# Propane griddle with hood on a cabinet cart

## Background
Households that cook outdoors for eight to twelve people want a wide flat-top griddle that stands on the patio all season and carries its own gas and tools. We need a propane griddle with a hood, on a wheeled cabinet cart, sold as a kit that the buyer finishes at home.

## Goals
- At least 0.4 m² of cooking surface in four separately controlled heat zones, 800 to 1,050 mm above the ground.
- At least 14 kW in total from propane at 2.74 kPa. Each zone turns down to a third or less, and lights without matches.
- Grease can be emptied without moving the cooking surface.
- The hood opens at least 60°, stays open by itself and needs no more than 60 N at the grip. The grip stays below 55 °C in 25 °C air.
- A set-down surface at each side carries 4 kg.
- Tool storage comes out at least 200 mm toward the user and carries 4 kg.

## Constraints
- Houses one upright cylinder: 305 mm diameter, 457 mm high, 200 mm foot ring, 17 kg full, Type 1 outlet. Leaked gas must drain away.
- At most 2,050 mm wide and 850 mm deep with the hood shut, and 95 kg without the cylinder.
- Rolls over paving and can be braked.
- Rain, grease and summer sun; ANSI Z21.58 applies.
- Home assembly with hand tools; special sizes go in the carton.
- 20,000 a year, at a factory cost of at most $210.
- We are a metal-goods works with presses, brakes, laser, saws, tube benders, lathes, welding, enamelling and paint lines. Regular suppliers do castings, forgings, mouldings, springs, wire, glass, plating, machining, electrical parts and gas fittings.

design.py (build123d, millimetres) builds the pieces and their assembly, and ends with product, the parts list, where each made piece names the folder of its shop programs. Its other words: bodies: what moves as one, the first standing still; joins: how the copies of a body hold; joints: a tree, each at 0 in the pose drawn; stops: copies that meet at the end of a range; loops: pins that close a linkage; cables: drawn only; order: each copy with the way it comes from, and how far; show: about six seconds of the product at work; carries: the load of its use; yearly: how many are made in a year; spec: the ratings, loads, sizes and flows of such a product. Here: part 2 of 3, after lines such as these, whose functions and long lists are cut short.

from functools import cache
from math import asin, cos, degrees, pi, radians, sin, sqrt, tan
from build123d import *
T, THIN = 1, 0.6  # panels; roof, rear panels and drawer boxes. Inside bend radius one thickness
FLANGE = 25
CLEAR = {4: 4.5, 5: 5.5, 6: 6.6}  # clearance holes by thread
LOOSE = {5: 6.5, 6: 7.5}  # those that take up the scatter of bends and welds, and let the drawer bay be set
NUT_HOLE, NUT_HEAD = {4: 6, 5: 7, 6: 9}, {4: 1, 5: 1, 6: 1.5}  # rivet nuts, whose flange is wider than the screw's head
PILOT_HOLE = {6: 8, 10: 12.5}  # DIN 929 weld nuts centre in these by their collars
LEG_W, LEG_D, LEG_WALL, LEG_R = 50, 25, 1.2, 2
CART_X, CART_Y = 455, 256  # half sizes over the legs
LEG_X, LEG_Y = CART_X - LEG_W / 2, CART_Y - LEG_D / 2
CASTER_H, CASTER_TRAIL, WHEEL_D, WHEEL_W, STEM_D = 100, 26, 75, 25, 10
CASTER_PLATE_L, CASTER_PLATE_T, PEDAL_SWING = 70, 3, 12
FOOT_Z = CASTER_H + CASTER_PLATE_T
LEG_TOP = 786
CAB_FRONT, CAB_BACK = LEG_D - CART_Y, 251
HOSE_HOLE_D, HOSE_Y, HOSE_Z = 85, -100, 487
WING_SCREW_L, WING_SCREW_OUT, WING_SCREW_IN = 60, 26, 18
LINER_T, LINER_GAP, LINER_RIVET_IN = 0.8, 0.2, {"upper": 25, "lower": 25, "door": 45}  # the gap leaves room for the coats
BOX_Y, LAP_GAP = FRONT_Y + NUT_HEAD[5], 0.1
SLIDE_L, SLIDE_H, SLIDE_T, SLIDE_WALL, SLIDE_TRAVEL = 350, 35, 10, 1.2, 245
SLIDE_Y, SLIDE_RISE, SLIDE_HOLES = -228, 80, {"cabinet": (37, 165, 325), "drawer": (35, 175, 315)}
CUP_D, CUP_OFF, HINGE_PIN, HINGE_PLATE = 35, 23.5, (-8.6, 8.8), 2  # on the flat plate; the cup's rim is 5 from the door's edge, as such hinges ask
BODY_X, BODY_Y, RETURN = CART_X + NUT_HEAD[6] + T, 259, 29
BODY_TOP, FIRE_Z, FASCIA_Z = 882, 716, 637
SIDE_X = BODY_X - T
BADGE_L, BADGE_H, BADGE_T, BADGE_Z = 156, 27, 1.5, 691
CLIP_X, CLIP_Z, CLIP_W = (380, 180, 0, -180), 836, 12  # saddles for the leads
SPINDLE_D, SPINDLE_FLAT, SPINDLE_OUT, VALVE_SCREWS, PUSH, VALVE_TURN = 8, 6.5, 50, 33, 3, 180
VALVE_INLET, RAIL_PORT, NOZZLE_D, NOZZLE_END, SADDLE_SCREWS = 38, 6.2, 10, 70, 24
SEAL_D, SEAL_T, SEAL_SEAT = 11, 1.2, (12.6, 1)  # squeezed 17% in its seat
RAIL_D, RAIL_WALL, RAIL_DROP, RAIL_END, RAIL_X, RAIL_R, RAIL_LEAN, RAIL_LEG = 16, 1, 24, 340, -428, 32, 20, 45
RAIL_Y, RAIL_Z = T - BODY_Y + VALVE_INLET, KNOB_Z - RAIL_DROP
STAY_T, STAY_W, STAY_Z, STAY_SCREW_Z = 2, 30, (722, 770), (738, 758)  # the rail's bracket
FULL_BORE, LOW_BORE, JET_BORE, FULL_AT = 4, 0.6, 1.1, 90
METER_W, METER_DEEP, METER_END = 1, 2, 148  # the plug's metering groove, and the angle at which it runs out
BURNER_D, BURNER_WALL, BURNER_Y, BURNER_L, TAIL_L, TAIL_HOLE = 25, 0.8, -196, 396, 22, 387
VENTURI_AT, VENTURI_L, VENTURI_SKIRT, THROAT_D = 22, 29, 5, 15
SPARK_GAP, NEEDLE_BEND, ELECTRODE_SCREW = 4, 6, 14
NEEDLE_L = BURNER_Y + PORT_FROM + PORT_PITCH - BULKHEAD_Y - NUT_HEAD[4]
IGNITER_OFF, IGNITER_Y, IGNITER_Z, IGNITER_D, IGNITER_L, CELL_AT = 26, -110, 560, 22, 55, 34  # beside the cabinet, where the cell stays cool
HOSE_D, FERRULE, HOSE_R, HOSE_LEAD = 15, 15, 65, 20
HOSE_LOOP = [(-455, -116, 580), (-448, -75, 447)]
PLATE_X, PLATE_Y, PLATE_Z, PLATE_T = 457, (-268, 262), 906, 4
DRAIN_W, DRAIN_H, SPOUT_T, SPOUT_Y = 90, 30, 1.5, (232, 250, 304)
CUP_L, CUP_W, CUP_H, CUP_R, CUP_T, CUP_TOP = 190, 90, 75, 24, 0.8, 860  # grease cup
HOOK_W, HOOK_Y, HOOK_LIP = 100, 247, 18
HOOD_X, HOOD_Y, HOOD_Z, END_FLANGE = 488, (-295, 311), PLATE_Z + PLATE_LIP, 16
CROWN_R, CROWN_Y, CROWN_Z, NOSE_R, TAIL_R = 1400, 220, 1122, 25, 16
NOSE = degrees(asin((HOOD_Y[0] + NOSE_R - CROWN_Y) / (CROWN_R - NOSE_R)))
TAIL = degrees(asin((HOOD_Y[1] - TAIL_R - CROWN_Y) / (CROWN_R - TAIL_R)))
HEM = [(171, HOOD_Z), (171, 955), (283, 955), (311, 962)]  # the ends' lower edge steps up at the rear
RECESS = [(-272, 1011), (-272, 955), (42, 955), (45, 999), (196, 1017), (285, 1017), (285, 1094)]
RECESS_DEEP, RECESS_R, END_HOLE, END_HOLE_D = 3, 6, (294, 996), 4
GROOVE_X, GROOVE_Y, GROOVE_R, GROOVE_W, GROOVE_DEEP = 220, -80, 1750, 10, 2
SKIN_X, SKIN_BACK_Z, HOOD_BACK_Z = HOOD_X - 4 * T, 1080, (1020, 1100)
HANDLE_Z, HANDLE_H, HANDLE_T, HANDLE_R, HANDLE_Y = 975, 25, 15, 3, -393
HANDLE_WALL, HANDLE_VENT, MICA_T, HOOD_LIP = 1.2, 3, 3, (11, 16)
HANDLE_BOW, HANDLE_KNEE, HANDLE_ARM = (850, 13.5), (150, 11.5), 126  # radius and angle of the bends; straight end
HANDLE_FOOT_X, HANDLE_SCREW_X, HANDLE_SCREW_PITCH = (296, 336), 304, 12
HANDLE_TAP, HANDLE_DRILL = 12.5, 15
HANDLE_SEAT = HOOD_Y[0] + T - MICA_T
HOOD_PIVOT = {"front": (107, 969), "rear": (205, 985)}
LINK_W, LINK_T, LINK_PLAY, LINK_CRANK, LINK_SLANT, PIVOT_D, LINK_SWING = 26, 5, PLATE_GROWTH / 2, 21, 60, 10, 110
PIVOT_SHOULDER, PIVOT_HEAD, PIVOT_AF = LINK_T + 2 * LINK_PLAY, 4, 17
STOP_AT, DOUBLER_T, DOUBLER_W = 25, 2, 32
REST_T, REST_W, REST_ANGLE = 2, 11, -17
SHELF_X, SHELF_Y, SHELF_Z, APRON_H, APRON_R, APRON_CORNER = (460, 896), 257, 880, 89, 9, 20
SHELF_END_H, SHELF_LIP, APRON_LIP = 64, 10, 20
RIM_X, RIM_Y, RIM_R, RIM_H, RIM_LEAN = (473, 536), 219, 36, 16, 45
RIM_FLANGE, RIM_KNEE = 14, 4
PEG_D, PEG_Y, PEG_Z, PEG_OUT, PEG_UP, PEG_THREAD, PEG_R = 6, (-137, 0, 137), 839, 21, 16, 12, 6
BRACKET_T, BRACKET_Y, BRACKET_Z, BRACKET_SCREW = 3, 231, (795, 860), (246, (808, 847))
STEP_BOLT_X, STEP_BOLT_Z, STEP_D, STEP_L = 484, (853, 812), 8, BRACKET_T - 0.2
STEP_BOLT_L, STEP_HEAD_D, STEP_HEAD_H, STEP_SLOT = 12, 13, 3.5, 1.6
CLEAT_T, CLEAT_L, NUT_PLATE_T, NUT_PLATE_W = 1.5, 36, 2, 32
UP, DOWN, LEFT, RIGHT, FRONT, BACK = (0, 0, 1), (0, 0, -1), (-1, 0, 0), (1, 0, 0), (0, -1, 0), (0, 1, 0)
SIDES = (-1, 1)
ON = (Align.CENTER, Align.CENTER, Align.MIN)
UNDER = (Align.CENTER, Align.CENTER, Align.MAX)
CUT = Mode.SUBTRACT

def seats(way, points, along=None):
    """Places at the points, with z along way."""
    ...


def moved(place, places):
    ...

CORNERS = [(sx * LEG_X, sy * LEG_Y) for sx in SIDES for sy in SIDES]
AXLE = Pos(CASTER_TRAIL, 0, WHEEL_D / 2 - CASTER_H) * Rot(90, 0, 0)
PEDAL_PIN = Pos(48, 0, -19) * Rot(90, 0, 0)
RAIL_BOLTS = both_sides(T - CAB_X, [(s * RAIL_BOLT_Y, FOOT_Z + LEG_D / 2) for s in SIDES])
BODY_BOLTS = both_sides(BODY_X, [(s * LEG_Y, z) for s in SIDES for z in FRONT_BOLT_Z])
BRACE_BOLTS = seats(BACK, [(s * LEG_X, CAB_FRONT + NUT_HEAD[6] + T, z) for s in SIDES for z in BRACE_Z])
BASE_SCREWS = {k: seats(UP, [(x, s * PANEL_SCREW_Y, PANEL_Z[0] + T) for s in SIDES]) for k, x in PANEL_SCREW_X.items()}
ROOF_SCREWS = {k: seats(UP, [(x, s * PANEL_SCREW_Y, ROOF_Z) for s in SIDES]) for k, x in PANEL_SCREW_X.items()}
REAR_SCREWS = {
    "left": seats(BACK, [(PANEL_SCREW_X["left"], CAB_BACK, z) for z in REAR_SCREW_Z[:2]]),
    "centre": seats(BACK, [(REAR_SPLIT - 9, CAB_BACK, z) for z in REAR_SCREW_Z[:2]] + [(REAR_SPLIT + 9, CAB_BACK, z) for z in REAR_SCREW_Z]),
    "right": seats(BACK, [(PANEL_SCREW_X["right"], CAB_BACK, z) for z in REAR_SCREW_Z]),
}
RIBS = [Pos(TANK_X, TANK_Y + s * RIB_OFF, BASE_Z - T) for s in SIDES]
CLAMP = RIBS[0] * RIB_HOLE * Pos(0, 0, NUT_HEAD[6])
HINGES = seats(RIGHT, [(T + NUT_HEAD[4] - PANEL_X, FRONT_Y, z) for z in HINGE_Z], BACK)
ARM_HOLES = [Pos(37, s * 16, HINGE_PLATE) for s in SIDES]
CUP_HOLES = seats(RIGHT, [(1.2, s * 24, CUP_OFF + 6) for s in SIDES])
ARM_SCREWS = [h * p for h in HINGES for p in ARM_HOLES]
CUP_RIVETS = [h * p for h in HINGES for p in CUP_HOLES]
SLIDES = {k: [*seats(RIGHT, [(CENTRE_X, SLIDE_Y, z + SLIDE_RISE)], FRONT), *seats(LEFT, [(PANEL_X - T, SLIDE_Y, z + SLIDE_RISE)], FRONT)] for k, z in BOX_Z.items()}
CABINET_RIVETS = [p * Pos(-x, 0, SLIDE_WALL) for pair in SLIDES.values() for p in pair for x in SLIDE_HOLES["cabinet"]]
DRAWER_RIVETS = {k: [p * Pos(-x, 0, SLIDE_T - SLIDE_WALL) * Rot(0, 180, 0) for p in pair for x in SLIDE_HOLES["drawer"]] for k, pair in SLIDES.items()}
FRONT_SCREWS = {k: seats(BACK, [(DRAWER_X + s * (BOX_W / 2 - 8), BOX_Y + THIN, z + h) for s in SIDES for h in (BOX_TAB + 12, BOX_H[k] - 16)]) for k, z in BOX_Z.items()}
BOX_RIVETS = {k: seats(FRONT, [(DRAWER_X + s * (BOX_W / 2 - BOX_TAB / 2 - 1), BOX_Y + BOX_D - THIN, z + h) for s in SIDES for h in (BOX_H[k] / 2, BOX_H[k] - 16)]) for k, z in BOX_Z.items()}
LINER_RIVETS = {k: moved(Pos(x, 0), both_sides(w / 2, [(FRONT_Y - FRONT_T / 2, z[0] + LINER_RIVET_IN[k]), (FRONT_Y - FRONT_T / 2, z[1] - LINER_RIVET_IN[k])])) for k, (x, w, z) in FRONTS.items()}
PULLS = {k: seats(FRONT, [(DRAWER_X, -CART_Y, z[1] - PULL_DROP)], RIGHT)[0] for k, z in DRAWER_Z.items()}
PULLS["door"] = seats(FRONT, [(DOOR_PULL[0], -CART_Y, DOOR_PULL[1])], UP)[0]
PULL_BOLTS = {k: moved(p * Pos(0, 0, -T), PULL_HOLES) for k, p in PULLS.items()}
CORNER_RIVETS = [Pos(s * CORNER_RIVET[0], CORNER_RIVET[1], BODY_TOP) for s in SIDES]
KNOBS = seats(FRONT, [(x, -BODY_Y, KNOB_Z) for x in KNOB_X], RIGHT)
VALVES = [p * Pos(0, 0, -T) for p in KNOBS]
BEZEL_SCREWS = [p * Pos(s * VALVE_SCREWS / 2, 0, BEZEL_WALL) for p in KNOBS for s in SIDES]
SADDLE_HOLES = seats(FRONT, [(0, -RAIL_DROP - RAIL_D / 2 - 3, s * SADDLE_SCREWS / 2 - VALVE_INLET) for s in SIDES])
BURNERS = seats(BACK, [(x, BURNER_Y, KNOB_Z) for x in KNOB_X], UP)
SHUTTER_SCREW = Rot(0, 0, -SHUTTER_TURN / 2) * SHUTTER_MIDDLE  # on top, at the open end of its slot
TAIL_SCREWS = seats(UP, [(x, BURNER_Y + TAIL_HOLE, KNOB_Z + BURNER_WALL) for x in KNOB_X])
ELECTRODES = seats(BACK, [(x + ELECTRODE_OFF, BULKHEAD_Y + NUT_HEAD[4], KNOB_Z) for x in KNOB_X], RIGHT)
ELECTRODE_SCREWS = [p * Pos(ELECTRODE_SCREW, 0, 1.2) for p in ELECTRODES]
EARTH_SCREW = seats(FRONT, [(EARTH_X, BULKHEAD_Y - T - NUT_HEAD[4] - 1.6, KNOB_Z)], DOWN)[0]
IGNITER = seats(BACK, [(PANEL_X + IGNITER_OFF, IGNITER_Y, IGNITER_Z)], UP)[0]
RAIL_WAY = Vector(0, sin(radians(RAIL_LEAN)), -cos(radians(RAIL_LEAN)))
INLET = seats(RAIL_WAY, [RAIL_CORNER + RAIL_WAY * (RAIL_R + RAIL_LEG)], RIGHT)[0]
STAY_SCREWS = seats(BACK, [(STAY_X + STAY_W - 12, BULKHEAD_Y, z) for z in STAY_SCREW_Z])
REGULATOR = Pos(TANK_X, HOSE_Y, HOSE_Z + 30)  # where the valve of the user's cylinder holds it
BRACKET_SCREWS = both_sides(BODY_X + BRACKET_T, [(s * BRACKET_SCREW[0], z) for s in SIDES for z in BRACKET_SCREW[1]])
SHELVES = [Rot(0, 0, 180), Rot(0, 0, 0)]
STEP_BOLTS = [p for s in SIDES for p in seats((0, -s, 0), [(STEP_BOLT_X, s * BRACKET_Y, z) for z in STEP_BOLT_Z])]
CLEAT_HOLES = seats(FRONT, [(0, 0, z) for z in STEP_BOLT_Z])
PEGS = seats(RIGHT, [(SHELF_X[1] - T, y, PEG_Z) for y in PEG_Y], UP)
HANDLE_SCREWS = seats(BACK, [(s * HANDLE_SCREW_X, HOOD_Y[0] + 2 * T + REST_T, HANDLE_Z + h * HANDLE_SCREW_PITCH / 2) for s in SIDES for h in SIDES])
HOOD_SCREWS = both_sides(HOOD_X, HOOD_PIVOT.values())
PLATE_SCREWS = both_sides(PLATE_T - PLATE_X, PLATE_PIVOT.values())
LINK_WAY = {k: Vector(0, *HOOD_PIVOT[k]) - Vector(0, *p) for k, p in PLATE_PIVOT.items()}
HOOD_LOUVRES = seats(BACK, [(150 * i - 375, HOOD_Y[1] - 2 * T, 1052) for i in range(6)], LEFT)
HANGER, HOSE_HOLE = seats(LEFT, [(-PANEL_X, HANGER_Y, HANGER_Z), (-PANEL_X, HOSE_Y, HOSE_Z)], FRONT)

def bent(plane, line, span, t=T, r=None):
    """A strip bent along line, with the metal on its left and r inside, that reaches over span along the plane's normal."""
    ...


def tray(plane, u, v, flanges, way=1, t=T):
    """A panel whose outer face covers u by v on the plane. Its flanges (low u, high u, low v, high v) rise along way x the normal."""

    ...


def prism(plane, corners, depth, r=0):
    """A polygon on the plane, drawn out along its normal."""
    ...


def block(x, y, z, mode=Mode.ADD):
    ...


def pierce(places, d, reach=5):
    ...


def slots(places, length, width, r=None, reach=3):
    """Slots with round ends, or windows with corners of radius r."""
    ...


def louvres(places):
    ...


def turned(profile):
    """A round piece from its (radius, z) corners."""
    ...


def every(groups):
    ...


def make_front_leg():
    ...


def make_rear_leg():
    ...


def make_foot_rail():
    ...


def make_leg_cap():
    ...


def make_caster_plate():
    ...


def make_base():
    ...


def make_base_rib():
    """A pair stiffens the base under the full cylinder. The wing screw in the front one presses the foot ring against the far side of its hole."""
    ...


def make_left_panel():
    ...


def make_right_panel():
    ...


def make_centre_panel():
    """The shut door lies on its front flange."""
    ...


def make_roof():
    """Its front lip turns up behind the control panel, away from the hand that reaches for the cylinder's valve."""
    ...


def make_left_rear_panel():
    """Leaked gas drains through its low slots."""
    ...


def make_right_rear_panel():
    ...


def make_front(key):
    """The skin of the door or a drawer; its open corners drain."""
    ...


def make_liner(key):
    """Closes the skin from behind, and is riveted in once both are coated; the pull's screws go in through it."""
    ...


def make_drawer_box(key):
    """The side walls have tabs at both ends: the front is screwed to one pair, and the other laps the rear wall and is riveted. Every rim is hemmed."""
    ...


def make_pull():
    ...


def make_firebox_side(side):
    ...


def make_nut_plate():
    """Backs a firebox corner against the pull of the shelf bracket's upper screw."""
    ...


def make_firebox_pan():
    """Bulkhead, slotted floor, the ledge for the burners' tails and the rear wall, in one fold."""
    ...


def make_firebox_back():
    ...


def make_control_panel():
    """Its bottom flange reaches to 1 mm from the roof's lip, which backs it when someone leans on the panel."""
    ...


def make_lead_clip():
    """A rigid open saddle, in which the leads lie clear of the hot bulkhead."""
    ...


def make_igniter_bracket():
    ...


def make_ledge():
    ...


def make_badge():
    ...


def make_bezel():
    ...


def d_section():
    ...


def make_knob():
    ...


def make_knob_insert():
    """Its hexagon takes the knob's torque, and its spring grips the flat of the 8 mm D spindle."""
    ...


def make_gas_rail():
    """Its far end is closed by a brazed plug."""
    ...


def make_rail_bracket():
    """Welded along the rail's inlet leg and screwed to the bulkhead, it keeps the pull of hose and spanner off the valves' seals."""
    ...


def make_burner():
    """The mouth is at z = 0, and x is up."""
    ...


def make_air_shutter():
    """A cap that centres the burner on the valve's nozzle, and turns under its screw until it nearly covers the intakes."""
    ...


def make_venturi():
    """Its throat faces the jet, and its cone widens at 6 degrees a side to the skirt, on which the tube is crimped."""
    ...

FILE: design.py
def make_spout():
    """A trough under the plate's drain; the grease drops through its hole into the cup."""
    x, z = DRAIN_W / 2 - 0.5, PLATE_Z - SPOUT_T
    with BuildPart() as spout:
        add(tray(Plane.XY.offset(z), (-x, x), (SPOUT_Y[1] + 0.5, SPOUT_Y[2]), (16, 16, 0, 16), t=SPOUT_T))
        slots([Pos(0, SPOUT_Y[2] - 20, z)], 64, 22)
        block((2 * SPOUT_T - x, x - 2 * SPOUT_T), (SPOUT_Y[0], PLATE_Y[1]), (z, PLATE_Z))
    return spout.part


def cup_form(inset, height=CUP_H):
    with BuildPart() as form:
        with BuildSketch(Plane.XY.offset(inset)):
            RectangleRounded(CUP_L - 2 * inset, CUP_W - 2 * inset, CUP_R - inset)
        extrude(amount=height - inset)
        fillet(form.edges().group_by(Axis.Z)[0], 8 - inset)
    return form.part


def make_grease_cup():
    with BuildPart() as cup:
        add(cup_form(0))
        add(cup_form(CUP_T), mode=CUT)
    return cup.part


def make_cup_hook():
    top = BODY_TOP + T
    return bent(Plane.YZ, [(BODY_Y + T, CUP_TOP - 35), (BODY_Y + T, top), (HOOK_Y, top), (HOOK_Y, BODY_TOP - HOOK_LIP)], (-HOOK_W / 2, HOOK_W / 2))


def make_cup_handle():
    return bent(Plane.YZ, [(0, 34), (0, 20), (20, 20), (20, -20), (0, -20), (0, -34)], (-10, 10))


# ---------------------------------------------------------------- hood


def crown(angle, below):
    """(y, z) of a point below the hood's crown."""
    return Vector(CROWN_Y, CROWN_Z - CROWN_R) + Vector(sin(radians(angle)), cos(radians(angle))) * (CROWN_R - below)


def hood_section(inset, bottom):
    """The side view, inset from the ends' outside: front wall, nose, crown, tail and rear wall."""
    front, rear = (HOOD_Y[0] + inset, crown(NOSE, NOSE_R).Y), (HOOD_Y[1] - inset, crown(TAIL, TAIL_R).Y)
    with BuildSketch() as section:
        with BuildLine():
            RadiusArc(front, crown(NOSE, inset), NOSE_R - inset)
            RadiusArc(crown(NOSE, inset), crown(TAIL, inset), CROWN_R - inset)
            RadiusArc(crown(TAIL, inset), rear, TAIL_R - inset)
            Polyline(rear, (rear[0], bottom), (front[0], bottom), front)
        make_face()
    return section.sketch


def skin_form(inset, half, bottom):
    """The room under the skin's outer or inner face, with its two grooves, which bow toward each other."""
    w = GROOVE_W / 2 + (inset - T) * tan(radians(22.5))
    with BuildPart() as form:
        extrude(Plane.YZ * hood_section(inset, bottom), half, both=True)
        for side in SIDES:
            for i in range(9):
                angle = NOSE - 1 + (TAIL - NOSE + 2) * i / 8
                y, z, _ = crown(angle, inset)
                x = GROOVE_X + GROOVE_R - sqrt(GROOVE_R**2 - (y - GROOVE_Y) ** 2)
                with BuildSketch(Plane((side * x, y, z), RIGHT, Vector(BACK).rotate(Axis.X, -angle))):
                    Polygon((-w - 1, -1), (w + 1, -1), (w - GROOVE_DEEP, GROOVE_DEEP), (GROOVE_DEEP - w, GROOVE_DEEP), align=None)
            loft(mode=CUT)
    return form.part


def make_hood_skin():
    with BuildPart() as skin:
        add(skin_form(T, SKIN_X, HOOD_Z + 2 * T))
        add(skin_form(2 * T, SKIN_X + 1, HOOD_Z - 1), mode=CUT)
        block((-HOOD_X, HOOD_X), (CROWN_Y, HOOD_Y[1]), (HOOD_Z - 1, SKIN_BACK_Z), CUT)
        pierce(HANDLE_SCREWS, LOOSE[5])  # the screws touch only the mica on both sides
    return skin.part


def make_hood_lip():
    """Gives the hood a round, broad leading edge."""
    front, (deep, high) = HOOD_Y[0] + 2 * T, HOOD_LIP
    return bent(Plane.YZ, [(front, HOOD_Z + high), (front, HOOD_Z), (front + deep, HOOD_Z)], (2 - SKIN_X, SKIN_X - 2))


def end_form(inset, depth, bottom):
    """The room inside a hood end's outer or inner face: the right one, with its outside on x = HOOD_X."""
    face, grow = HOOD_X - inset, inset * tan(radians(22.5))
    with BuildSketch() as recess:
        with BuildLine():
            Polyline(*RECESS)
            RadiusArc(RECESS[0], RECESS[-1], CROWN_R - 26)
        make_face()
        fillet(recess.vertices(), RECESS_R)
    with BuildPart() as form:
        extrude(Plane.YZ.offset(face) * hood_section(inset, bottom), depth - inset, dir=LEFT)
        fillet(form.edges().group_by(Axis.X)[-1].filter_by(lambda e: e.center().Z > bottom + 1), 3 * T - inset)
        for sink in (-1, RECESS_DEEP):
            with BuildSketch(Plane.YZ.offset(face - sink)):
                add(recess.sketch)
                offset(amount=grow - sink)
        loft(ruled=True, mode=CUT)
    return form.part

def make_hood_end(side):
    low = HOOD_Z - 10
    with BuildPart() as end:
        add(end_form(0, END_FLANGE, low))
        add(end_form(T, END_FLANGE + 1, low - 1), mode=CUT)
        add(prism(Plane.YZ.offset(PLATE_X), [(HOOD_Y[0], low), (HOOD_Y[0], HOOD_Z), *HEM, (HOOD_Y[1], low)], 40), mode=CUT)
        pierce(HOOD_SCREWS, CLEAR[6])
        pierce(seats(RIGHT, [(HOOD_X, *END_HOLE)]), END_HOLE_D)
    return end.part if side > 0 else mirror(end.part, Plane.YZ)


def make_hood_back():
    x = HOOD_X - END_FLANGE - 2
    with BuildPart() as panel:
        add(tray(Plane.XZ.offset(2 * T - HOOD_Y[1]), (-x, x), HOOD_BACK_Z, (0, 0, 12, 0)))
        louvres(HOOD_LOUVRES)
    return panel.part


def make_hood_rest():
    """A gusset from the handle's screws to the crown, whose pad carries the shut hood on the plate's front lip."""
    front, back, bend, w = HOOD_Y[0] + 2 * T, PLATE_Y[0] + 12, 2 * REST_T, REST_W
    top = Plane((0, *list(crown(REST_ANGLE, 2 * T + 0.1))[:2]), RIGHT, Vector(FRONT).rotate(Axis.X, -REST_ANGLE))
    tab = [top.from_local_coords((0, -bend, u)) for u in (-12, 12)]
    web = [(front + bend, HOOD_Z + bend), (back, HOOD_Z + bend), *[(p.Y, p.Z) for p in tab], (front + bend, HANDLE_Z + 16)]
    with BuildPart() as rest:
        add(prism(Plane.YZ.offset(w - REST_T), web, REST_T))
        add(bent(Plane.XY, [(-w, front), (w, front), (w, front + 3 * bend)], (HOOD_Z + HOOD_LIP[1] + bend, HANDLE_Z + 16), REST_T))
        add(bent(Plane.XZ, [(-w, HOOD_Z), (w, HOOD_Z), (w, HOOD_Z + 2 * bend)], (-front - 3 * bend, -back), REST_T))
        add(bent(top, [(w, -2 * bend), (w, 0), (-w, 0)], (-12, 12), REST_T))
        pierce(moved(Pos(-HANDLE_SCREW_X, 0), HANDLE_SCREWS[2:]), LOOSE[5])
    return rest.part


def make_hinge_doubler():
    """Backs a hood end at its two pivots."""
    front, rear = HOOD_PIVOT.values()
    with BuildPart() as plate:
        with BuildSketch(Plane.YZ):
            SlotCenterPoint((Vector(front) + Vector(rear)) / 2, rear, DOUBLER_W)
            with Locations(front, rear):
                Circle(CLEAR[6] / 2, mode=CUT)
        extrude(amount=DOUBLER_T / 2, both=True)
    return plate.part


def handle_line():
    """The middle line of the right half."""
    with BuildLine() as line:
        bow = JernArc((0, HANDLE_Y), RIGHT, *HANDLE_BOW)
        knee = JernArc(bow @ 1, bow % 1, *HANDLE_KNEE)
        PolarLine(knee @ 1, HANDLE_ARM, direction=knee % 1)
    return line.wire()


def make_hood_handle():
    """A thin stainless tube: heat from the feet dies away within 100 mm, and the bow stays cool."""
    with BuildPart() as handle:
        with BuildSketch(Plane.YZ):
            with Locations((HANDLE_Y, 0)):
                RectangleRounded(HANDLE_T, HANDLE_H, HANDLE_R)
                RectangleRounded(HANDLE_T - 2 * HANDLE_WALL, HANDLE_H - 2 * HANDLE_WALL, HANDLE_R - HANDLE_WALL, mode=CUT)
        sweep(path=handle_line())
        mirror(about=Plane.YZ)
        pierce([Pos(0, HANDLE_Y, -HANDLE_H / 2)], HANDLE_VENT)
    return handle.part


HANDLE_ANGLE = HANDLE_BOW[1] + HANDLE_KNEE[1]
HANDLE_TIP = Vector(handle_line().vertices().sort_by(Axis.X)[-1])
HANDLE_END = seats(Vector(RIGHT).rotate(Axis.Z, HANDLE_ANGLE), [HANDLE_TIP], UP)[0]
HANDLE_FOOT_HOLES = seats(BACK, [(HANDLE_SCREW_X, HANDLE_SEAT, s * HANDLE_SCREW_PITCH / 2) for s in SIDES])


def make_handle_cap():
    with BuildPart() as cap:
        with BuildSketch():
            RectangleRounded(HANDLE_H - T, HANDLE_T - T, HANDLE_R - T / 2)
        extrude(amount=T)
    return cap.part


def handle_back(x):
    """y of the back of the handle's straight end."""
    angle = radians(HANDLE_ANGLE)
    return HANDLE_TIP.Y + HANDLE_T / 2 / cos(angle) + (x - HANDLE_TIP.X) * tan(angle)


def make_handle_foot():
    outline = [(x, HANDLE_SEAT) for x in HANDLE_FOOT_X] + [(x, handle_back(x)) for x in HANDLE_FOOT_X[::-1]]
    with BuildPart() as foot:
        add(prism(Plane.XY.offset(-HANDLE_H / 2), outline, HANDLE_H))
        with Locations(*HANDLE_FOOT_HOLES):
            Cylinder(2.5, HANDLE_TAP, align=UNDER, mode=CUT)  # M5
            Cylinder(2.1, HANDLE_DRILL, align=UNDER, mode=CUT)
    return foot.part


def make_link(key):
    """The rear link cranks out beside the plate and the front one beside the hood, so that they cross."""
    length, rise = LINK_WAY[key].length, HOOD_X - T - DOUBLER_T - PLATE_X - 2 * LINK_PLAY - LINK_T
    slant = rise / tan(radians(LINK_SLANT))
    crank = LINK_CRANK if key == "rear" else length - LINK_CRANK - slant
    with BuildPart() as link:
        add(bent(Plane.XZ, [(0, 0), (crank, 0), (crank + slant, rise), (length, rise)], (-LINK_W / 2, LINK_W / 2), LINK_T))
        with Locations((0, 0, 0), (length, 0, rise)):
            Cylinder(LINK_W / 2, LINK_T, align=ON)
            Cylinder(PIVOT_D / 2 + 0.15, LINK_T, align=ON, mode=CUT)
    return link.part


def make_pivot_nut():
    """A screw draws its shoulder against the wall; the link turns on the shoulder."""
    with BuildPart() as nut:
        Cylinder(PIVOT_D / 2, PIVOT_SHOULDER, align=UNDER)
        with BuildSketch(Plane.XY.offset(-PIVOT_SHOULDER)):
            RegularPolygon(PIVOT_AF / 2, 6, major_radius=False)
        extrude(amount=-PIVOT_HEAD)
        pierce([Pos()], 6, 10)
    return nut.part


# ---------------------------------------------------------------- side shelves, drawn as the right one


def rim_plan(grow, start):
    with BuildSketch() as plan:
        with Locations((start, 0)):
            Rectangle(RIM_X[1] + grow - start, 2 * (RIM_Y + grow), align=(Align.MIN, Align.CENTER))
        fillet(plan.vertices().group_by(Axis.X)[-1], RIM_R + grow)
    return plan.sketch


def make_shelf():
    (inner, outer), low = SHELF_X, SHELF_Z - APRON_H
    flat = SHELF_Y - APRON_R - T
    with BuildPart() as shelf:
        add(bent(Plane.YZ, [(SHELF_Y, low + 2 * T), (SHELF_Y, SHELF_Z), (-SHELF_Y, SHELF_Z), (-SHELF_Y, low + 2 * T)], (inner, outer - 2 * T), r=APRON_R))
        fillet(shelf.edges().filter_by(Axis.Y).group_by(Axis.Z)[0].group_by(Axis.X)[-1], APRON_CORNER)
        add(bent(Plane.XZ, [(outer, SHELF_Z - SHELF_LIP), (outer, SHELF_Z), (outer - FLANGE, SHELF_Z)], (2 - flat, flat - 2)))
        for s in SIDES:
            add(bent(Plane.YZ, [(s * (SHELF_Y - APRON_LIP), low), (s * SHELF_Y, low), (s * SHELF_Y, low + FLANGE)][::s], (inner + 6, outer - APRON_CORNER - 6)))
        extrude(Pos(0, 0, SHELF_Z) * rim_plan(2, inner), -T, mode=CUT)
    return shelf.part


def make_shelf_end():
    x, y, top = SHELF_X[1] - T, SHELF_Y - T, SHELF_Z - APRON_R - 3 * T
    with BuildPart() as end:
        add(tray(Plane.YZ.offset(x), (-y, y), (SHELF_Z - SHELF_END_H, top), (FLANGE, FLANGE, SHELF_LIP, 0), -1))
        add(prism(Plane.YZ.offset(x), [(2 * T - y, top), (y - 2 * T, top), (y - 8, top + 9), (8 - y, top + 9)], -T))
        pierce(PEGS, CLEAR[6])
    return end.part


def rim_form(inset, reach=RIM_FLANGE + 6):
    """The room under the guard's outer or inner face: flange, slope and a top that is trimmed away."""
    flange, start = SHELF_Z - T - inset, RIM_X[0] - 40
    with BuildPart() as form:
        extrude(Pos(0, 0, flange) * rim_plan(reach, start - 10), -20)
        extrude(Pos(0, 0, flange) * rim_plan(-inset * tan(radians(RIM_LEAN / 2)), start), RIM_H + 3, taper=90 - RIM_LEAN)
        fillet(form.edges().filter_by_position(Axis.Z, flange, flange).filter_by_position(Axis.X, start + 1, RIM_X[1]).filter_by_position(Axis.Y, -RIM_Y, RIM_Y), RIM_KNEE + inset)
    return form.part


def make_shelf_rim():
    """Stands up through the shelf's cut-out, and keeps things off the hot firebox."""
    with BuildPart() as rim:
        add(rim_form(0))
        add(rim_form(T), mode=CUT)
        extrude(rim_plan(RIM_FLANGE, RIM_X[0]), HOOD_Z, mode=Mode.INTERSECT)
        extrude(rim_plan(-(RIM_H + T) / tan(radians(RIM_LEAN)), SHELF_X[0]), HOOD_Z, mode=CUT)
    return rim.part


def make_shelf_cleat():
    """A channel between the shelf's top and the apron's lip; the step bolts screw into its weld nuts."""
    top, low, room = SHELF_Z - T, SHELF_Z - APRON_H + T, SHELF_Y - T - BRACKET_Y - BRACKET_T
    with BuildPart() as cleat:
        add(bent(Plane.YZ, [(room - APRON_R, top), (0, top), (0, low), (room - 2 * T, low)], (-CLEAT_L / 2, CLEAT_L / 2), CLEAT_T))
        pierce(CLEAT_HOLES, PILOT_HOLE[6])
    return cleat.part


def make_shelf_bracket(end):
    """The upper step bolt drops into its notch; the lower one goes through its hole."""
    with BuildPart() as bracket:
        add(bent(Plane.XY, [(BODY_X, CART_Y - 1), (BODY_X, BRACKET_Y), (STEP_BOLT_X + 14, BRACKET_Y)], BRACKET_Z, BRACKET_T))
        pierce(BRACKET_SCREWS, LOOSE[6])
        pierce(STEP_BOLTS[3:], STEP_D + 0.6)
        slots(seats(BACK, [(STEP_BOLT_X, BRACKET_Y, STEP_BOLT_Z[0] + 10.3)], UP), STEP_D + 20.6, STEP_D + 0.6, reach=5)
    return bracket.part if end > 0 else mirror(bracket.part, Plane.XZ)


def make_step_bolt():
    r = STEP_HEAD_D / 2
    with BuildPart() as bolt:
        add(turned([(0, STEP_HEAD_H), (r - 1, STEP_HEAD_H), (r, STEP_HEAD_H - 1), (r, 0), (STEP_D / 2, 0), (STEP_D / 2, -STEP_L), (3, -STEP_L), (3, -STEP_BOLT_L), (0, -STEP_BOLT_L)]))
        block((-r, r), (-STEP_SLOT / 2, STEP_SLOT / 2), (STEP_HEAD_H - STEP_SLOT, STEP_HEAD_H), CUT)
    return bolt.part


def make_peg():
    with BuildPart() as peg:
        with BuildLine():
            FilletPolyline((0, 0, -PEG_THREAD), (0, 0, PEG_OUT), (PEG_UP, 0, PEG_OUT), radius=PEG_R)
        with BuildSketch(Plane.XY.offset(-PEG_THREAD)):
            Circle(PEG_D / 2)
        sweep()
        chamfer(peg.edges().group_by(Axis.X)[-1], 0.5)
    return peg.part


# ---------------------------------------------------------------- bought parts

PAN_HEAD = {3.5: (6.6, 2.9), 4: (8, 3.1), 5: (9.5, 3.7), 6: (12, 4.6)}


@cache
def make_screw(d, length):
    head, high = PAN_HEAD[d]
    with BuildPart() as screw:
        add(turned([(0, high), (0.3 * head, high), (head / 2, 0.45 * high), (head / 2, 0), (d / 2, 0), (d / 2, 0.6 - length), (d / 2 - 0.6, -length), (0, -length)]))
        with Locations(Pos(0, 0, high), Pos(0, 0, high) * Rot(0, 0, 90)):
            Box(0.5 * head, 0.12 * head, high, mode=CUT)
    return screw.part


def hexagon(af, height, bore):
    with BuildPart() as nut:
        with BuildSketch():
            RegularPolygon(af / 2, 6, major_radius=False)
            Circle(bore / 2, mode=CUT)
        extrude(amount=height)
    return nut.part


def ring(outer, bore, start, end):
    return turned([(bore / 2, start), (outer / 2, start), (outer / 2, end), (bore / 2, end)])


RIVET_NUT = {4: (11, 4.5, 4.7, 9), 5: (13, 5.5, 5.6, 10), 6: (15.5, 6.5, 7.2, 13)}  # length, thread, bore of the neck, flange


def make_rivet_nut(d):
    (length, tapped, neck, flange), r, head = RIVET_NUT[d], NUT_HOLE[d] / 2 - 0.05, NUT_HEAD[d]
    end = head - length
    return turned([(neck / 2, head), (flange / 2, head), (flange / 2, 0), (r, 0), (r, end), (d / 2, end), (d / 2, end + tapped), (neck / 2, end + tapped)])


WELD_NUT = {6: (11, 5, 0.75), 10: (17, 8, 1.15)}  # DIN 929: across flats, height, height of the collar


def make_weld_nut(d):
    af, high, collar = WELD_NUT[d]
    with BuildPart() as nut:
        add(hexagon(af, high, d))
        add(ring(PILOT_HOLE[d] - 0.1, 1.1 * d, -collar, 0))
    return nut.part


def make_rivet(grip):
    return turned([(0, 2.4), (2.2, 1.7), (3.5, 0), (2, 0), (2, -grip), (3.5, -grip), (2.2, -grip - 1.7), (0, -grip - 2.4)])


def make_blind_rivet(grip):
    return turned([(1.2, 1.7), (2.7, 1.4), (4.2, 0.6), (4.2, 0), (2, 0), (2, -grip), (2.6, -grip), (2.9, -grip - 1.6), (2.2, -grip - 4), (1.2, -grip - 4)])


def make_grommet():
    r, lip = HOSE_HOLE_D / 2, 1.5
    return turned([(r - 2, lip), (r + 2, lip), (r + 2, 0), (r, 0), (r, -T), (r + 2, -T), (r + 2, -T - lip), (r - 2, -T - lip)])


def wings(boss, span, height, thick):
    with BuildPart() as grip:
        Cone(boss / 2, boss / 2 - 1, 7.8, align=ON)
        for s in SIDES:
            add(prism(Plane.XZ.offset(-thick / 2), [(s * 3.5, 2.8), (s * span / 2, height - 6), (s * span / 2, height), (s * (span / 2 - 7), height), (s * 3.5, 7.8)], thick, 1.5))
    return grip.part


def make_wing_nut():
    with BuildPart() as nut:
        add(wings(12, 30, 15.6, 2.4))
        pierce([Pos()], 6, 10)
    return nut.part


def make_wing_screw():
    with BuildPart() as screw:
        add(wings(13, 33, 17, 3.3))
        Cylinder(3, WING_SCREW_L, align=UNDER)
    return screw.part


def make_caster_head():
    with BuildPart() as head:
        add(turned([(0, 25), (STEM_D / 2, 25), (STEM_D / 2, -3), (21, -3), (22, -4), (22, -5), (6, -5), (6, -10.4), (8.5, -10.4), (8.5, -12.4), (0, -12.4)]))
        with Locations((0, 0, -3)):
            add(hexagon(32, 3, STEM_D - 2))  # for the spanner
    return head.part


def make_caster_fork():
    x, z, half = CASTER_TRAIL, WHEEL_D / 2 - CASTER_H, WHEEL_W / 2 + 2
    cheek = [(-20, -8), (58, -8), (56, -24), (42, -27), (x + 10, -32), (x + 10, z - 9), (x - 7, z - 9), (-2, -26), (-18, -18)]
    with BuildPart() as fork:
        add(ring(46, 12.2, -10.2, -5.2))
        block((15, 58), (-half - 2, half + 2), (-11, -8))
        for y in (half, -half - 2):
            add(prism(Plane.XZ.offset(y), cheek, 2, 3))
        with Locations(AXLE):
            Cylinder(4, 2 * half)
            with Locations((0, 0, half + 2), (0, 0, -half - 7)):
                add(hexagon(13, 5, 4))
        with Locations(PEDAL_PIN):
            Cylinder(2.5, 2 * half + 6)
    return fork.part


def make_caster_pedal():
    """Trodden down, its tongue presses on the tyre."""
    half = WHEEL_W / 2 + 1.8
    with BuildPart() as pedal:
        add(bent(Plane.XZ, [(49, -20), (64, -20), (76, -5), (92, -9)], (-half, half), 2))
        add(prism(Plane.XZ.offset(-8), [(54, -19), (56, -19), (62, -37.5), (60, -38)], 16))
        with Locations(PEDAL_PIN):
            Cylinder(4.5, 2 * half)
            Cylinder(2.55, 2 * half, mode=CUT)
    return pedal.part


def make_caster_wheel():
    r, w = WHEEL_D / 2, WHEEL_W / 2
    half = [(4.1, w + 1.8), (9, w + 1.8), (10, w - 5), (r - 15, w - 5), (r - 13, w), (r - 4, w), (r, w - 4)]
    return turned(half + [(x, -z) for x, z in reversed(half)])


def make_cabinet_rail():
    h = SLIDE_H / 2
    with BuildPart() as rail:
        add(bent(Plane.YZ, [(-h, SLIDE_T - 0.8), (-h, 0), (h, 0), (h, SLIDE_T - 0.8)], (-SLIDE_L, 0), SLIDE_WALL, 0.5))
        for s in SIDES:
            block((-SLIDE_L, 0), (s * (h - SLIDE_WALL), s * (h - 4.7)), (4.5, 7))  # the rows of balls
        block((-SLIDE_L, 3 - SLIDE_L), (-6, 6), (0, SLIDE_T - 0.5))
        pierce([Pos(-x, 0) for x in SLIDE_HOLES["cabinet"]], 4.3)
    return rail.part


def make_drawer_rail():
    h = SLIDE_H / 2 - 4.2
    with BuildPart() as rail:
        add(bent(Plane.YZ, [(h, 3.2), (h, SLIDE_T), (-h, SLIDE_T), (-h, 3.2)], (3 - SLIDE_L, 0), SLIDE_WALL, 0.5))
        for s in SIDES:
            block((-SLIDE_L, 0), (s * h, s * (h - 0.55)), (4.45, 7.05), CUT)
        pierce([Pos(-x, 0, SLIDE_T) for x in SLIDE_HOLES["drawer"]], 4.3)
    return rail.part


def make_hinge_arm():
    x, z = HINGE_PIN
    neck = [(x - 2.1, z - 1.5), (x + 1.5, z - 1.5), (x + 1.5, z + 1.5), (x - 0.6, z + 1.5), (x - 0.6, z + 11), (3, z + 11), (12, z - 3.8), (12, z + 3.2), (5, z + 16), (x - 2.1, z + 16)]
    with BuildPart() as arm:
        block((30, 44), (-23, 23), (0, HINGE_PLATE))
        block((11, 57), (-6.5, 6.5), (HINGE_PLATE, z + 3.2))
        add(prism(Plane.XZ.offset(-3.8), neck, 7.6))
        pierce(seats(BACK, [(x, 0, z)]), 2.06)
        pierce(ARM_HOLES, 4.2)
    return arm.part


def make_hinge_cup():
    r = CUP_D / 2
    with BuildPart() as cup:
        block((0, 1.2), (-31, 31), (CUP_OFF - 0.5, CUP_OFF + 12.5))
        with Locations(*seats(RIGHT, [(0, 0, CUP_OFF)])):
            add(turned([(0, -11.5), (r, -11.5), (r, 0), (r + 1.2, 0), (r + 1.2, 1.2), (0, 1.2)]))
        with Locations(*seats(RIGHT, [(-11, 0, CUP_OFF)])):
            Cylinder(r - 0.6, 13, align=ON, mode=CUT)
        with Locations(*seats(BACK, [(HINGE_PIN[0], 0, HINGE_PIN[1])])):
            Cylinder(1, 16)
        pierce(CUP_HOLES, 4.2)
    return cup.part


VALVE_PORT = seats(FRONT, [(0, 0, -VALVE_INLET)])[0]
VALVE_RAIL = seats(RIGHT, [(0, -RAIL_DROP, -VALVE_INLET)])[0]


def saddle_disc(d, thick):
    """A disc that lies curved on the rail."""
    with BuildPart() as disc:
        with Locations(VALVE_RAIL):
            add(ring(RAIL_D + 2 * thick, RAIL_D, -d, d))
        with Locations(VALVE_PORT):
            Cylinder(d / 2, RAIL_DROP, align=ON, mode=Mode.INTERSECT)
    return disc.part


def make_valve_body():
    """The spindle looks up z; gas comes in from the rail at -y and leaves by the nozzle at -z. The saddle bears on the rail."""
    with BuildPart() as body:
        add(turned([(4.1, 0), (12, 0), (12, -50), (NOZZLE_D / 2, -54), (NOZZLE_D / 2, -NOZZLE_END), (3, -NOZZLE_END), (3, 6 - NOZZLE_END), (2, 6 - NOZZLE_END), (2, -46), (6.05, -46), (6.05, -4), (4.1, -4)]))
        for s in SIDES:
            block((s * 10, s * 21.5), (-5, 5), (-5, 0))
        block((-8, 8), (-8, 2 - RAIL_DROP), (-VALVE_INLET - 17, -VALVE_INLET + 17))
        pierce([VALVE_RAIL], RAIL_D, 9)
        add(saddle_disc(*SEAL_SEAT), mode=CUT)
        with Locations(VALVE_PORT * Pos(0, 0, 8)):
            Cylinder(3, RAIL_DROP - RAIL_D / 2 - 6.5, align=ON)
        with Locations(VALVE_PORT):
            Cylinder(2, RAIL_DROP, align=ON, mode=CUT)
        pierce([Pos(s * VALVE_SCREWS / 2, 0) for s in SIDES], 4)
        pierce(SADDLE_HOLES, 4, 24)
    return body.part

def make_valve_plug():
    """A groove that grows shallower leads from the full bore toward the low one: the flame falls steadily to 28%, and never goes out between them."""
    floor = [Vector(0, METER_DEEP * (1 - u) - 6).rotate(Axis.Z, -FULL_AT - u * (METER_END - FULL_AT)) for u in (0, 0.5, 1)]
    with BuildPart() as plug:
        add(turned([(0, -12), (4.05, -12), (4.05, -4), (6, -4), (6, -46), (2, -46), (2, 4 - VALVE_INLET), (0, 4 - VALVE_INLET)]))
        for turn, bore in ((FULL_AT, FULL_BORE), (VALVE_TURN, LOW_BORE)):
            with Locations(Rot(0, 0, -turn) * VALVE_PORT):
                Cylinder(bore / 2, 7, align=ON, mode=CUT)
        with BuildSketch(Plane.XY.offset(-VALVE_INLET)):
            with BuildLine():
                ThreePointArc(*floor)
                Polyline(floor[2], floor[2] * 2, floor[0] * 2, floor[0])
            make_face()
        extrude(amount=METER_W / 2, both=True, mode=CUT)
    return plug.part


def make_valve_spindle():
    with BuildPart() as spindle:
        add(turned([(0, -8), (SPINDLE_D / 2, -8), (SPINDLE_D / 2, 6), (0, 6)]))
        extrude(d_section(), SPINDLE_OUT)
    return spindle.part


SWITCH_TABS = [Pos(s * 7, 15, -22) for s in SIDES]


def make_valve_switch():
    with BuildPart() as switch:
        block((-10, 10), (12, 18), (-16, -6))
        with Locations(*SWITCH_TABS):
            Box(2.8, 0.5, 6, align=ON)
    return switch.part


def make_valve_seal():
    with BuildPart() as seal:
        add(saddle_disc(SEAL_D, SEAL_T))
        pierce([VALVE_PORT], 6, RAIL_DROP)
    return seal.part


def make_valve_clamp():
    low = -RAIL_DROP - RAIL_D / 2 - 3
    with BuildPart() as clamp:
        block((-7, 7), (low, low + 6), (-VALVE_INLET - 17, -VALVE_INLET + 17))
        pierce([VALVE_RAIL], RAIL_D, 8)
        pierce(SADDLE_HOLES, CLEAR[4], 7)
    return clamp.part


def make_jet():
    with BuildPart() as jet:
        add(turned([(1.5, -4.5), (3, -4.5), (3, 2.5), (2.1, 3.5), (JET_BORE / 2, 3.5), (JET_BORE / 2, 2), (1.5, 1)]))
        add(hexagon(7, 2.5, 5))
    return jet.part


def make_rail_plug():
    return turned([(0, 2), (RAIL_D / 2, 2), (RAIL_D / 2, 0), (RAIL_D / 2 - RAIL_WALL - 0.05, 0), (RAIL_D / 2 - RAIL_WALL - 0.05, -6), (0, -6)])


def make_inlet_fitting():
    """3/8 inch 45 degree flare, 5/8-18 UNF."""
    with BuildPart() as fitting:
        add(turned([(RAIL_D / 2 + 0.05, -8), (10, -8), (10, 2), (7.94, 2), (7.94, 16), (6.5, 16), (4, 18.5), (3.5, 18.5), (3.5, 0), (RAIL_D / 2 + 0.05, 0)]))
        add(hexagon(21, 5, 12))
    return fitting.part


def make_hose_nut():
    with BuildPart() as nut:
        add(turned([(7.94, 7), (9.5, 7), (9.5, 24), (8.5, 24), (8.5, 42), (HOSE_D / 2, 42), (HOSE_D / 2, 42 - FERRULE), (3.5, 42 - FERRULE), (3.5, 18.5), (4, 18.5), (6.5, 16), (7.94, 16)]))
        with Locations((0, 0, 7)):
            add(hexagon(21, 15, 18))
    return nut.part


def make_hose():
    start, end = (INLET * Pos(0, 0, 42)).position, REGULATOR.position + Vector(-50, 0)
    with BuildPart() as hose:
        with BuildLine():
            FilletPolyline(start - RAIL_WAY * FERRULE, start + RAIL_WAY * HOSE_LEAD, *HOSE_LOOP, end - Vector(HOSE_LEAD, 0), end + Vector(FERRULE, 0), radius=HOSE_R)
        with BuildSketch(Plane(start - RAIL_WAY * FERRULE, z_dir=RAIL_WAY)):
            Circle(HOSE_D / 2)
            Circle(3.5, mode=CUT)
        sweep()
    return hose.part


def make_regulator():
    """Its hand nut fits a Type 1 cylinder outlet, 1-5/16 inch Acme."""
    with BuildPart() as regulator:
        add(turned([(0, -12), (22, -12), (34, 8), (34, 14), (14, 24), (0, 24)]))
        with Locations(*seats(BACK, [(0, 0, 0)])):
            add(turned([(0, 0), (8, 0), (8, 40), (25, 40), (25, 72), (16.7, 72), (16.7, 50), (9, 50), (9, 66), (0, 66)]))
        with Locations(*seats(LEFT, [(0, 0, 0)])):
            Cylinder(8.5, 50, align=ON)
            add(turned([(0, -6), (3.5, -6), (3.5, 50 - FERRULE), (HOSE_D / 2, 50 - FERRULE), (HOSE_D / 2, 50), (0, 50)]), mode=CUT)
        with Locations(*seats(BACK, [(0, 0, 0)])):
            Cylinder(3.3, 66, align=ON, mode=CUT)
    return regulator.part


def make_electrode():
    return turned([(1, -20), (3, -20), (3, 1.2), (4.5, 1.2), (4.5, 5.2), (3, 5.2), (3, 25), (1, 25)])


def make_electrode_bracket():
    with BuildPart() as bracket:
        with BuildSketch():
            SlotCenterToCenter(ELECTRODE_SCREW, 12)
        extrude(amount=1.2)
        pierce([Pos(-ELECTRODE_SCREW / 2, 0)], 6.04)
        pierce([Pos(ELECTRODE_SCREW / 2, 0)], 4.3)
    return Pos(ELECTRODE_SCREW / 2, 0) * bracket.part


def make_earth_lug():
    with BuildPart() as lug:
        add(ring(8, 4.3, 0, 1.6))
        block((2.5, 7), (-3, 3), (0, 1.6))
        with Locations(*seats(RIGHT, [(0, 0, 2.1)])):
            add(ring(4.2, 2.6, 6.5, 14))
    return lug.part


def make_needle():
    with BuildPart() as needle:
        with BuildLine():
            FilletPolyline((0, 0, -20), (0, 0, NEEDLE_L), (-NEEDLE_BEND, 0, NEEDLE_L), radius=2.4)
        with BuildSketch(Plane.XY.offset(-20)):
            Circle(1)
        sweep()
        add(turned([(0, -29), (2, -29), (2, -20), (0, -20)]))
    return needle.part


IGNITER_TABS = [Pos(x, y, -IGNITER_L - 6) for y, row in ((10, (-13.5, -4.5, 4.5, 13.5)), (-10, (-12, 0, 12))) for x in row]  # four sparks; switch, switch, earth


def make_igniter():
    with BuildPart() as module:
        Box(38, 34, IGNITER_L, align=UNDER)
        Cylinder(IGNITER_D / 2, 16, align=ON)
        with Locations((0, 0, -CELL_AT - 6)):
            Cylinder(7.4, IGNITER_L + 6, align=ON, mode=CUT)
        with Locations(*IGNITER_TABS):
            Cylinder(1.4, 6, align=ON)
    return module.part


def make_battery_cap():
    return turned([(IGNITER_D / 2, 8), (13.5, 8), (13.5, 19), (0, 19), (0, 16.3), (IGNITER_D / 2, 16.3)])


def make_cell():
    return turned([(0, 0), (7.15, 0), (7.15, 49.1), (2.55, 49.1), (2.55, 50.3), (0, 50.3)])


def make_cup_liner():
    with BuildPart() as liner:
        for inset, mode in ((0, Mode.ADD), (0.4, CUT)):
            for z, shrink in ((inset, 10), (CUP_H - 2, 1.5)):
                with BuildSketch(Plane.XY.offset(z)):
                    RectangleRounded(CUP_L - 2 * (shrink + inset), CUP_W - 2 * (shrink + inset), CUP_R - shrink - inset)
            loft(mode=mode)
    return liner.part


def copies(piece, places):
    return [p * piece for p in places]


def nuts(d, screws, grip):
    """Rivet nuts for screws that clamp grip onto their heads."""
    return copies(make_rivet_nut(d), [p * Pos(0, 0, -grip - NUT_HEAD[d]) for p in screws])


if __name__ == "__main__":
    here, flip = Location(), Rot(0, 180, 0)
    casters = [Pos(x, y, CASTER_H) for x, y in CORNERS]
    leg_bolts = RAIL_BOLTS + BRACE_BOLTS + BODY_BOLTS
    handle = Pos(0, 0, HANDLE_Z)
    pegs = [s * p for s in SHELVES for p in PEGS]
    cup = Pos(0, BODY_Y + T + CUP_W / 2, CUP_TOP - CUP_H)
    cleats = [s * Pos(STEP_BOLT_X, 0) * r * Pos(0, BRACKET_Y + BRACKET_T) for s in SHELVES for r in SHELVES]
    middle = Pos(SIDE_X - T - NUT_PLATE_T / 2, 0)
    nut_plates = [s * middle * r * middle.inverse() for s, pair in zip(SHELVES, (SHELVES[::-1], SHELVES)) for r in pair]
    pivots = PLATE_SCREWS + HOOD_SCREWS
    assembly = Compound(children=[
        *copies(make_front_leg(), [Pos(s * LEG_X, -LEG_Y, FOOT_Z) for s in SIDES]),  # Front leg
        *copies(make_rear_leg(), [Pos(s * LEG_X, LEG_Y, FOOT_Z) * r for s, r in zip(SIDES, SHELVES)]),  # Rear leg
        *copies(make_foot_rail(), [seats(BACK, [(s * LEG_X, CAB_FRONT, FOOT_Z + LEG_D / 2)], (-s, 0, 0))[0] for s in SIDES]),  # Foot rail
        *copies(make_leg_cap(), [Pos(x, y, LEG_TOP) for x, y in CORNERS]),  # Leg cap
        *copies(make_caster_plate(), [p * Rot(0, 0, 180 * (p.position.Y > 0)) for p in casters]),  # Caster plate
        *copies(make_weld_nut(STEM_D), [p * Pos(0, 0, CASTER_PLATE_T) for p in casters]),  # Weld nut
        *nuts(6, leg_bolts, T),  # Leg nut
        *copies(make_screw(6, 16), leg_bolts),  # Leg bolt
        *copies(make_caster_head(), casters),  # Caster head
        *copies(make_caster_fork(), casters),  # Caster fork
        *copies(make_caster_pedal(), casters),  # Caster pedal
        *copies(make_caster_wheel(), [p * AXLE for p in casters]),  # Caster wheel
        here * make_base(),  # Base
        *copies(make_base_rib(), RIBS),  # Base rib
        *nuts(6, [CLAMP], 0),  # Clamp nut
        CLAMP * Pos(0, 0, WING_SCREW_OUT) * make_wing_screw(),  # Cylinder clamp screw
        here * make_left_panel(),  # Left panel
        HOSE_HOLE * make_grommet(),  # Hose grommet
        here * make_centre_panel(),  # Centre panel
        here * make_right_panel(),  # Right panel
        here * make_roof(),  # Roof
        here * make_left_rear_panel(),  # Left rear panel
        here * make_right_rear_panel(),  # Right rear panel
        *nuts(5, every(BASE_SCREWS), T),  # Base nut
        *nuts(5, every(ROOF_SCREWS), THIN),  # Roof nut
        *nuts(5, every(REAR_SCREWS), THIN),  # Rear nut
        *copies(make_screw(5, 14), every(BASE_SCREWS)),  # Base screw
        *copies(make_screw(5, 14), every(ROOF_SCREWS)),  # Roof screw
        *copies(make_screw(5, 14), every(REAR_SCREWS)),  # Rear screw
        here * make_front("door"),  # Door
        here * make_liner("door"),  # Door liner
        *copies(make_hinge_arm(), HINGES),  # Hinge arm
        *copies(make_hinge_cup(), HINGES),  # Hinge cup
        *nuts(4, ARM_SCREWS, HINGE_PLATE),  # Hinge nut
        *copies(make_screw(4, 14), ARM_SCREWS),  # Hinge arm screw
        *copies(make_blind_rivet(1.2 + LINER_T), CUP_RIVETS),  # Hinge rivet
        here * make_front("upper"),  # Upper drawer front
        here * make_liner("upper"),  # Upper drawer liner
        here * make_drawer_box("upper"),  # Upper drawer box
        here * make_front("lower"),  # Lower drawer front
        here * make_liner("lower"),  # Lower drawer liner
        here * make_drawer_box("lower"),  # Lower drawer box
        *copies(make_blind_rivet(T + LINER_GAP + LINER_T), every(LINER_RIVETS)),  # Liner rivet
        *copies(make_blind_rivet(2 * THIN + LAP_GAP), every(BOX_RIVETS)),  # Box rivet
        *nuts(5, every(FRONT_SCREWS), THIN),  # Drawer nut
        *copies(make_screw(5, 14), every(FRONT_SCREWS)),  # Drawer screw
        *copies(make_cabinet_rail(), every(SLIDES)),  # Cabinet rail
        *copies(make_drawer_rail(), every(SLIDES)),  # Drawer rail
        *copies(make_blind_rivet(SLIDE_WALL + T), CABINET_RIVETS),  # Slide rivet
        *copies(make_blind_rivet(SLIDE_WALL + THIN), every(DRAWER_RIVETS)),  # Drawer rivet
        *copies(make_pull(), PULLS.values()),  # Pull
        *copies(make_screw(5, 10), every(PULL_BOLTS)),  # Pull screw
        here * make_firebox_side(-1),  # Left firebox side
        here * make_firebox_side(1),  # Right firebox side
        *copies(make_nut_plate(), nut_plates),  # Nut plate
        *copies(make_weld_nut(6), [p * Pos(0, 0, -BRACKET_T - 2 * T - NUT_PLATE_T) * flip for p in BRACKET_SCREWS]),  # Bracket nut
        here * make_firebox_pan(),  # Firebox pan
        *copies(make_rivet(2 * T), CORNER_RIVETS),  # Corner rivet
        here * make_firebox_back(),  # Firebox back
        here * make_control_panel(),  # Control panel
        here * make_ledge(),  # Ledge
        *copies(make_lead_clip(), [Pos(x, T - BODY_Y, CLIP_Z) for x in CLIP_X]),  # Lead clip
        seats(FRONT, [(0, -BODY_Y, BADGE_Z)], RIGHT)[0] * make_badge(),  # Badge
        *copies(make_bezel(), KNOBS),  # Bezel
        *copies(make_screw(4, 8), BEZEL_SCREWS),  # Bezel screw
        *copies(make_knob(), KNOBS),  # Knob
        *copies(make_knob_insert(), KNOBS),  # Knob insert
        here * make_gas_rail(),  # Gas rail
        here * make_rail_bracket(),  # Rail bracket
        *copies(make_weld_nut(6), [p * Pos(0, 0, -T - STAY_T) * flip for p in STAY_SCREWS]),  # Rail nut
        *copies(make_screw(6, 12), STAY_SCREWS),  # Rail screw
        seats(RIGHT, [(RAIL_END, RAIL_Y, RAIL_Z)])[0] * make_rail_plug(),  # Rail plug
        INLET * make_inlet_fitting(),  # Inlet fitting
        INLET * make_hose_nut(),  # Hose nut
        here * make_hose(),  # Gas hose
        REGULATOR * make_regulator(),  # Regulator
        *copies(make_valve_body(), VALVES),  # Valve body
        *copies(make_valve_plug(), VALVES),  # Valve plug
        *copies(make_valve_spindle(), VALVES),  # Valve spindle
        *copies(make_valve_switch(), VALVES),  # Valve switch
        *copies(make_valve_seal(), VALVES),  # Valve seal
        *copies(make_valve_clamp(), VALVES),  # Valve clamp
        *copies(make_screw(4, 20), [v * p for v in VALVES for p in SADDLE_HOLES]),  # Clamp screw
        *copies(make_jet(), [v * Pos(0, 0, -NOZZLE_END) * flip for v in VALVES]),  # Jet
        *copies(make_burner(), BURNERS),  # Burner
        *copies(make_venturi(), [b * Pos(0, 0, VENTURI_AT) for b in BURNERS]),  # Venturi
        *copies(make_air_shutter(), BURNERS),  # Air shutter

        *copies(make_screw(3.5, 6.5), [b * SHUTTER_SCREW for b in BURNERS]),  # Shutter screw
        *nuts(5, TAIL_SCREWS, 2 * BURNER_WALL),  # Burner nut
        *copies(make_screw(5, 16), TAIL_SCREWS),  # Burner screw
        *copies(make_electrode(), ELECTRODES),  # Electrode
        *copies(make_electrode_bracket(), ELECTRODES),  # Electrode bracket
        *copies(make_needle(), ELECTRODES),  # Electrode needle
        *nuts(4, ELECTRODE_SCREWS, 1.2),  # Electrode nut
        *copies(make_screw(4, 12), ELECTRODE_SCREWS),  # Electrode screw
        *nuts(4, [EARTH_SCREW], 1.6),  # Earth nut
        EARTH_SCREW * Pos(0, 0, -1.6) * make_earth_lug(),  # Earth lug
        EARTH_SCREW * make_screw(4, 14),  # Earth screw
        here * make_igniter_bracket(),  # Igniter bracket
        IGNITER * make_igniter(),  # Igniter
        IGNITER * Pos(0, 0, CLEAT_T) * hexagon(27, 3, IGNITER_D),  # Igniter nut
        IGNITER * ring(9, 7.6, -CELL_AT - 6, -CELL_AT),  # Contact spring
        IGNITER * Pos(0, 0, -CELL_AT) * make_cell(),  # Cell
        IGNITER * make_battery_cap(),  # Battery cap
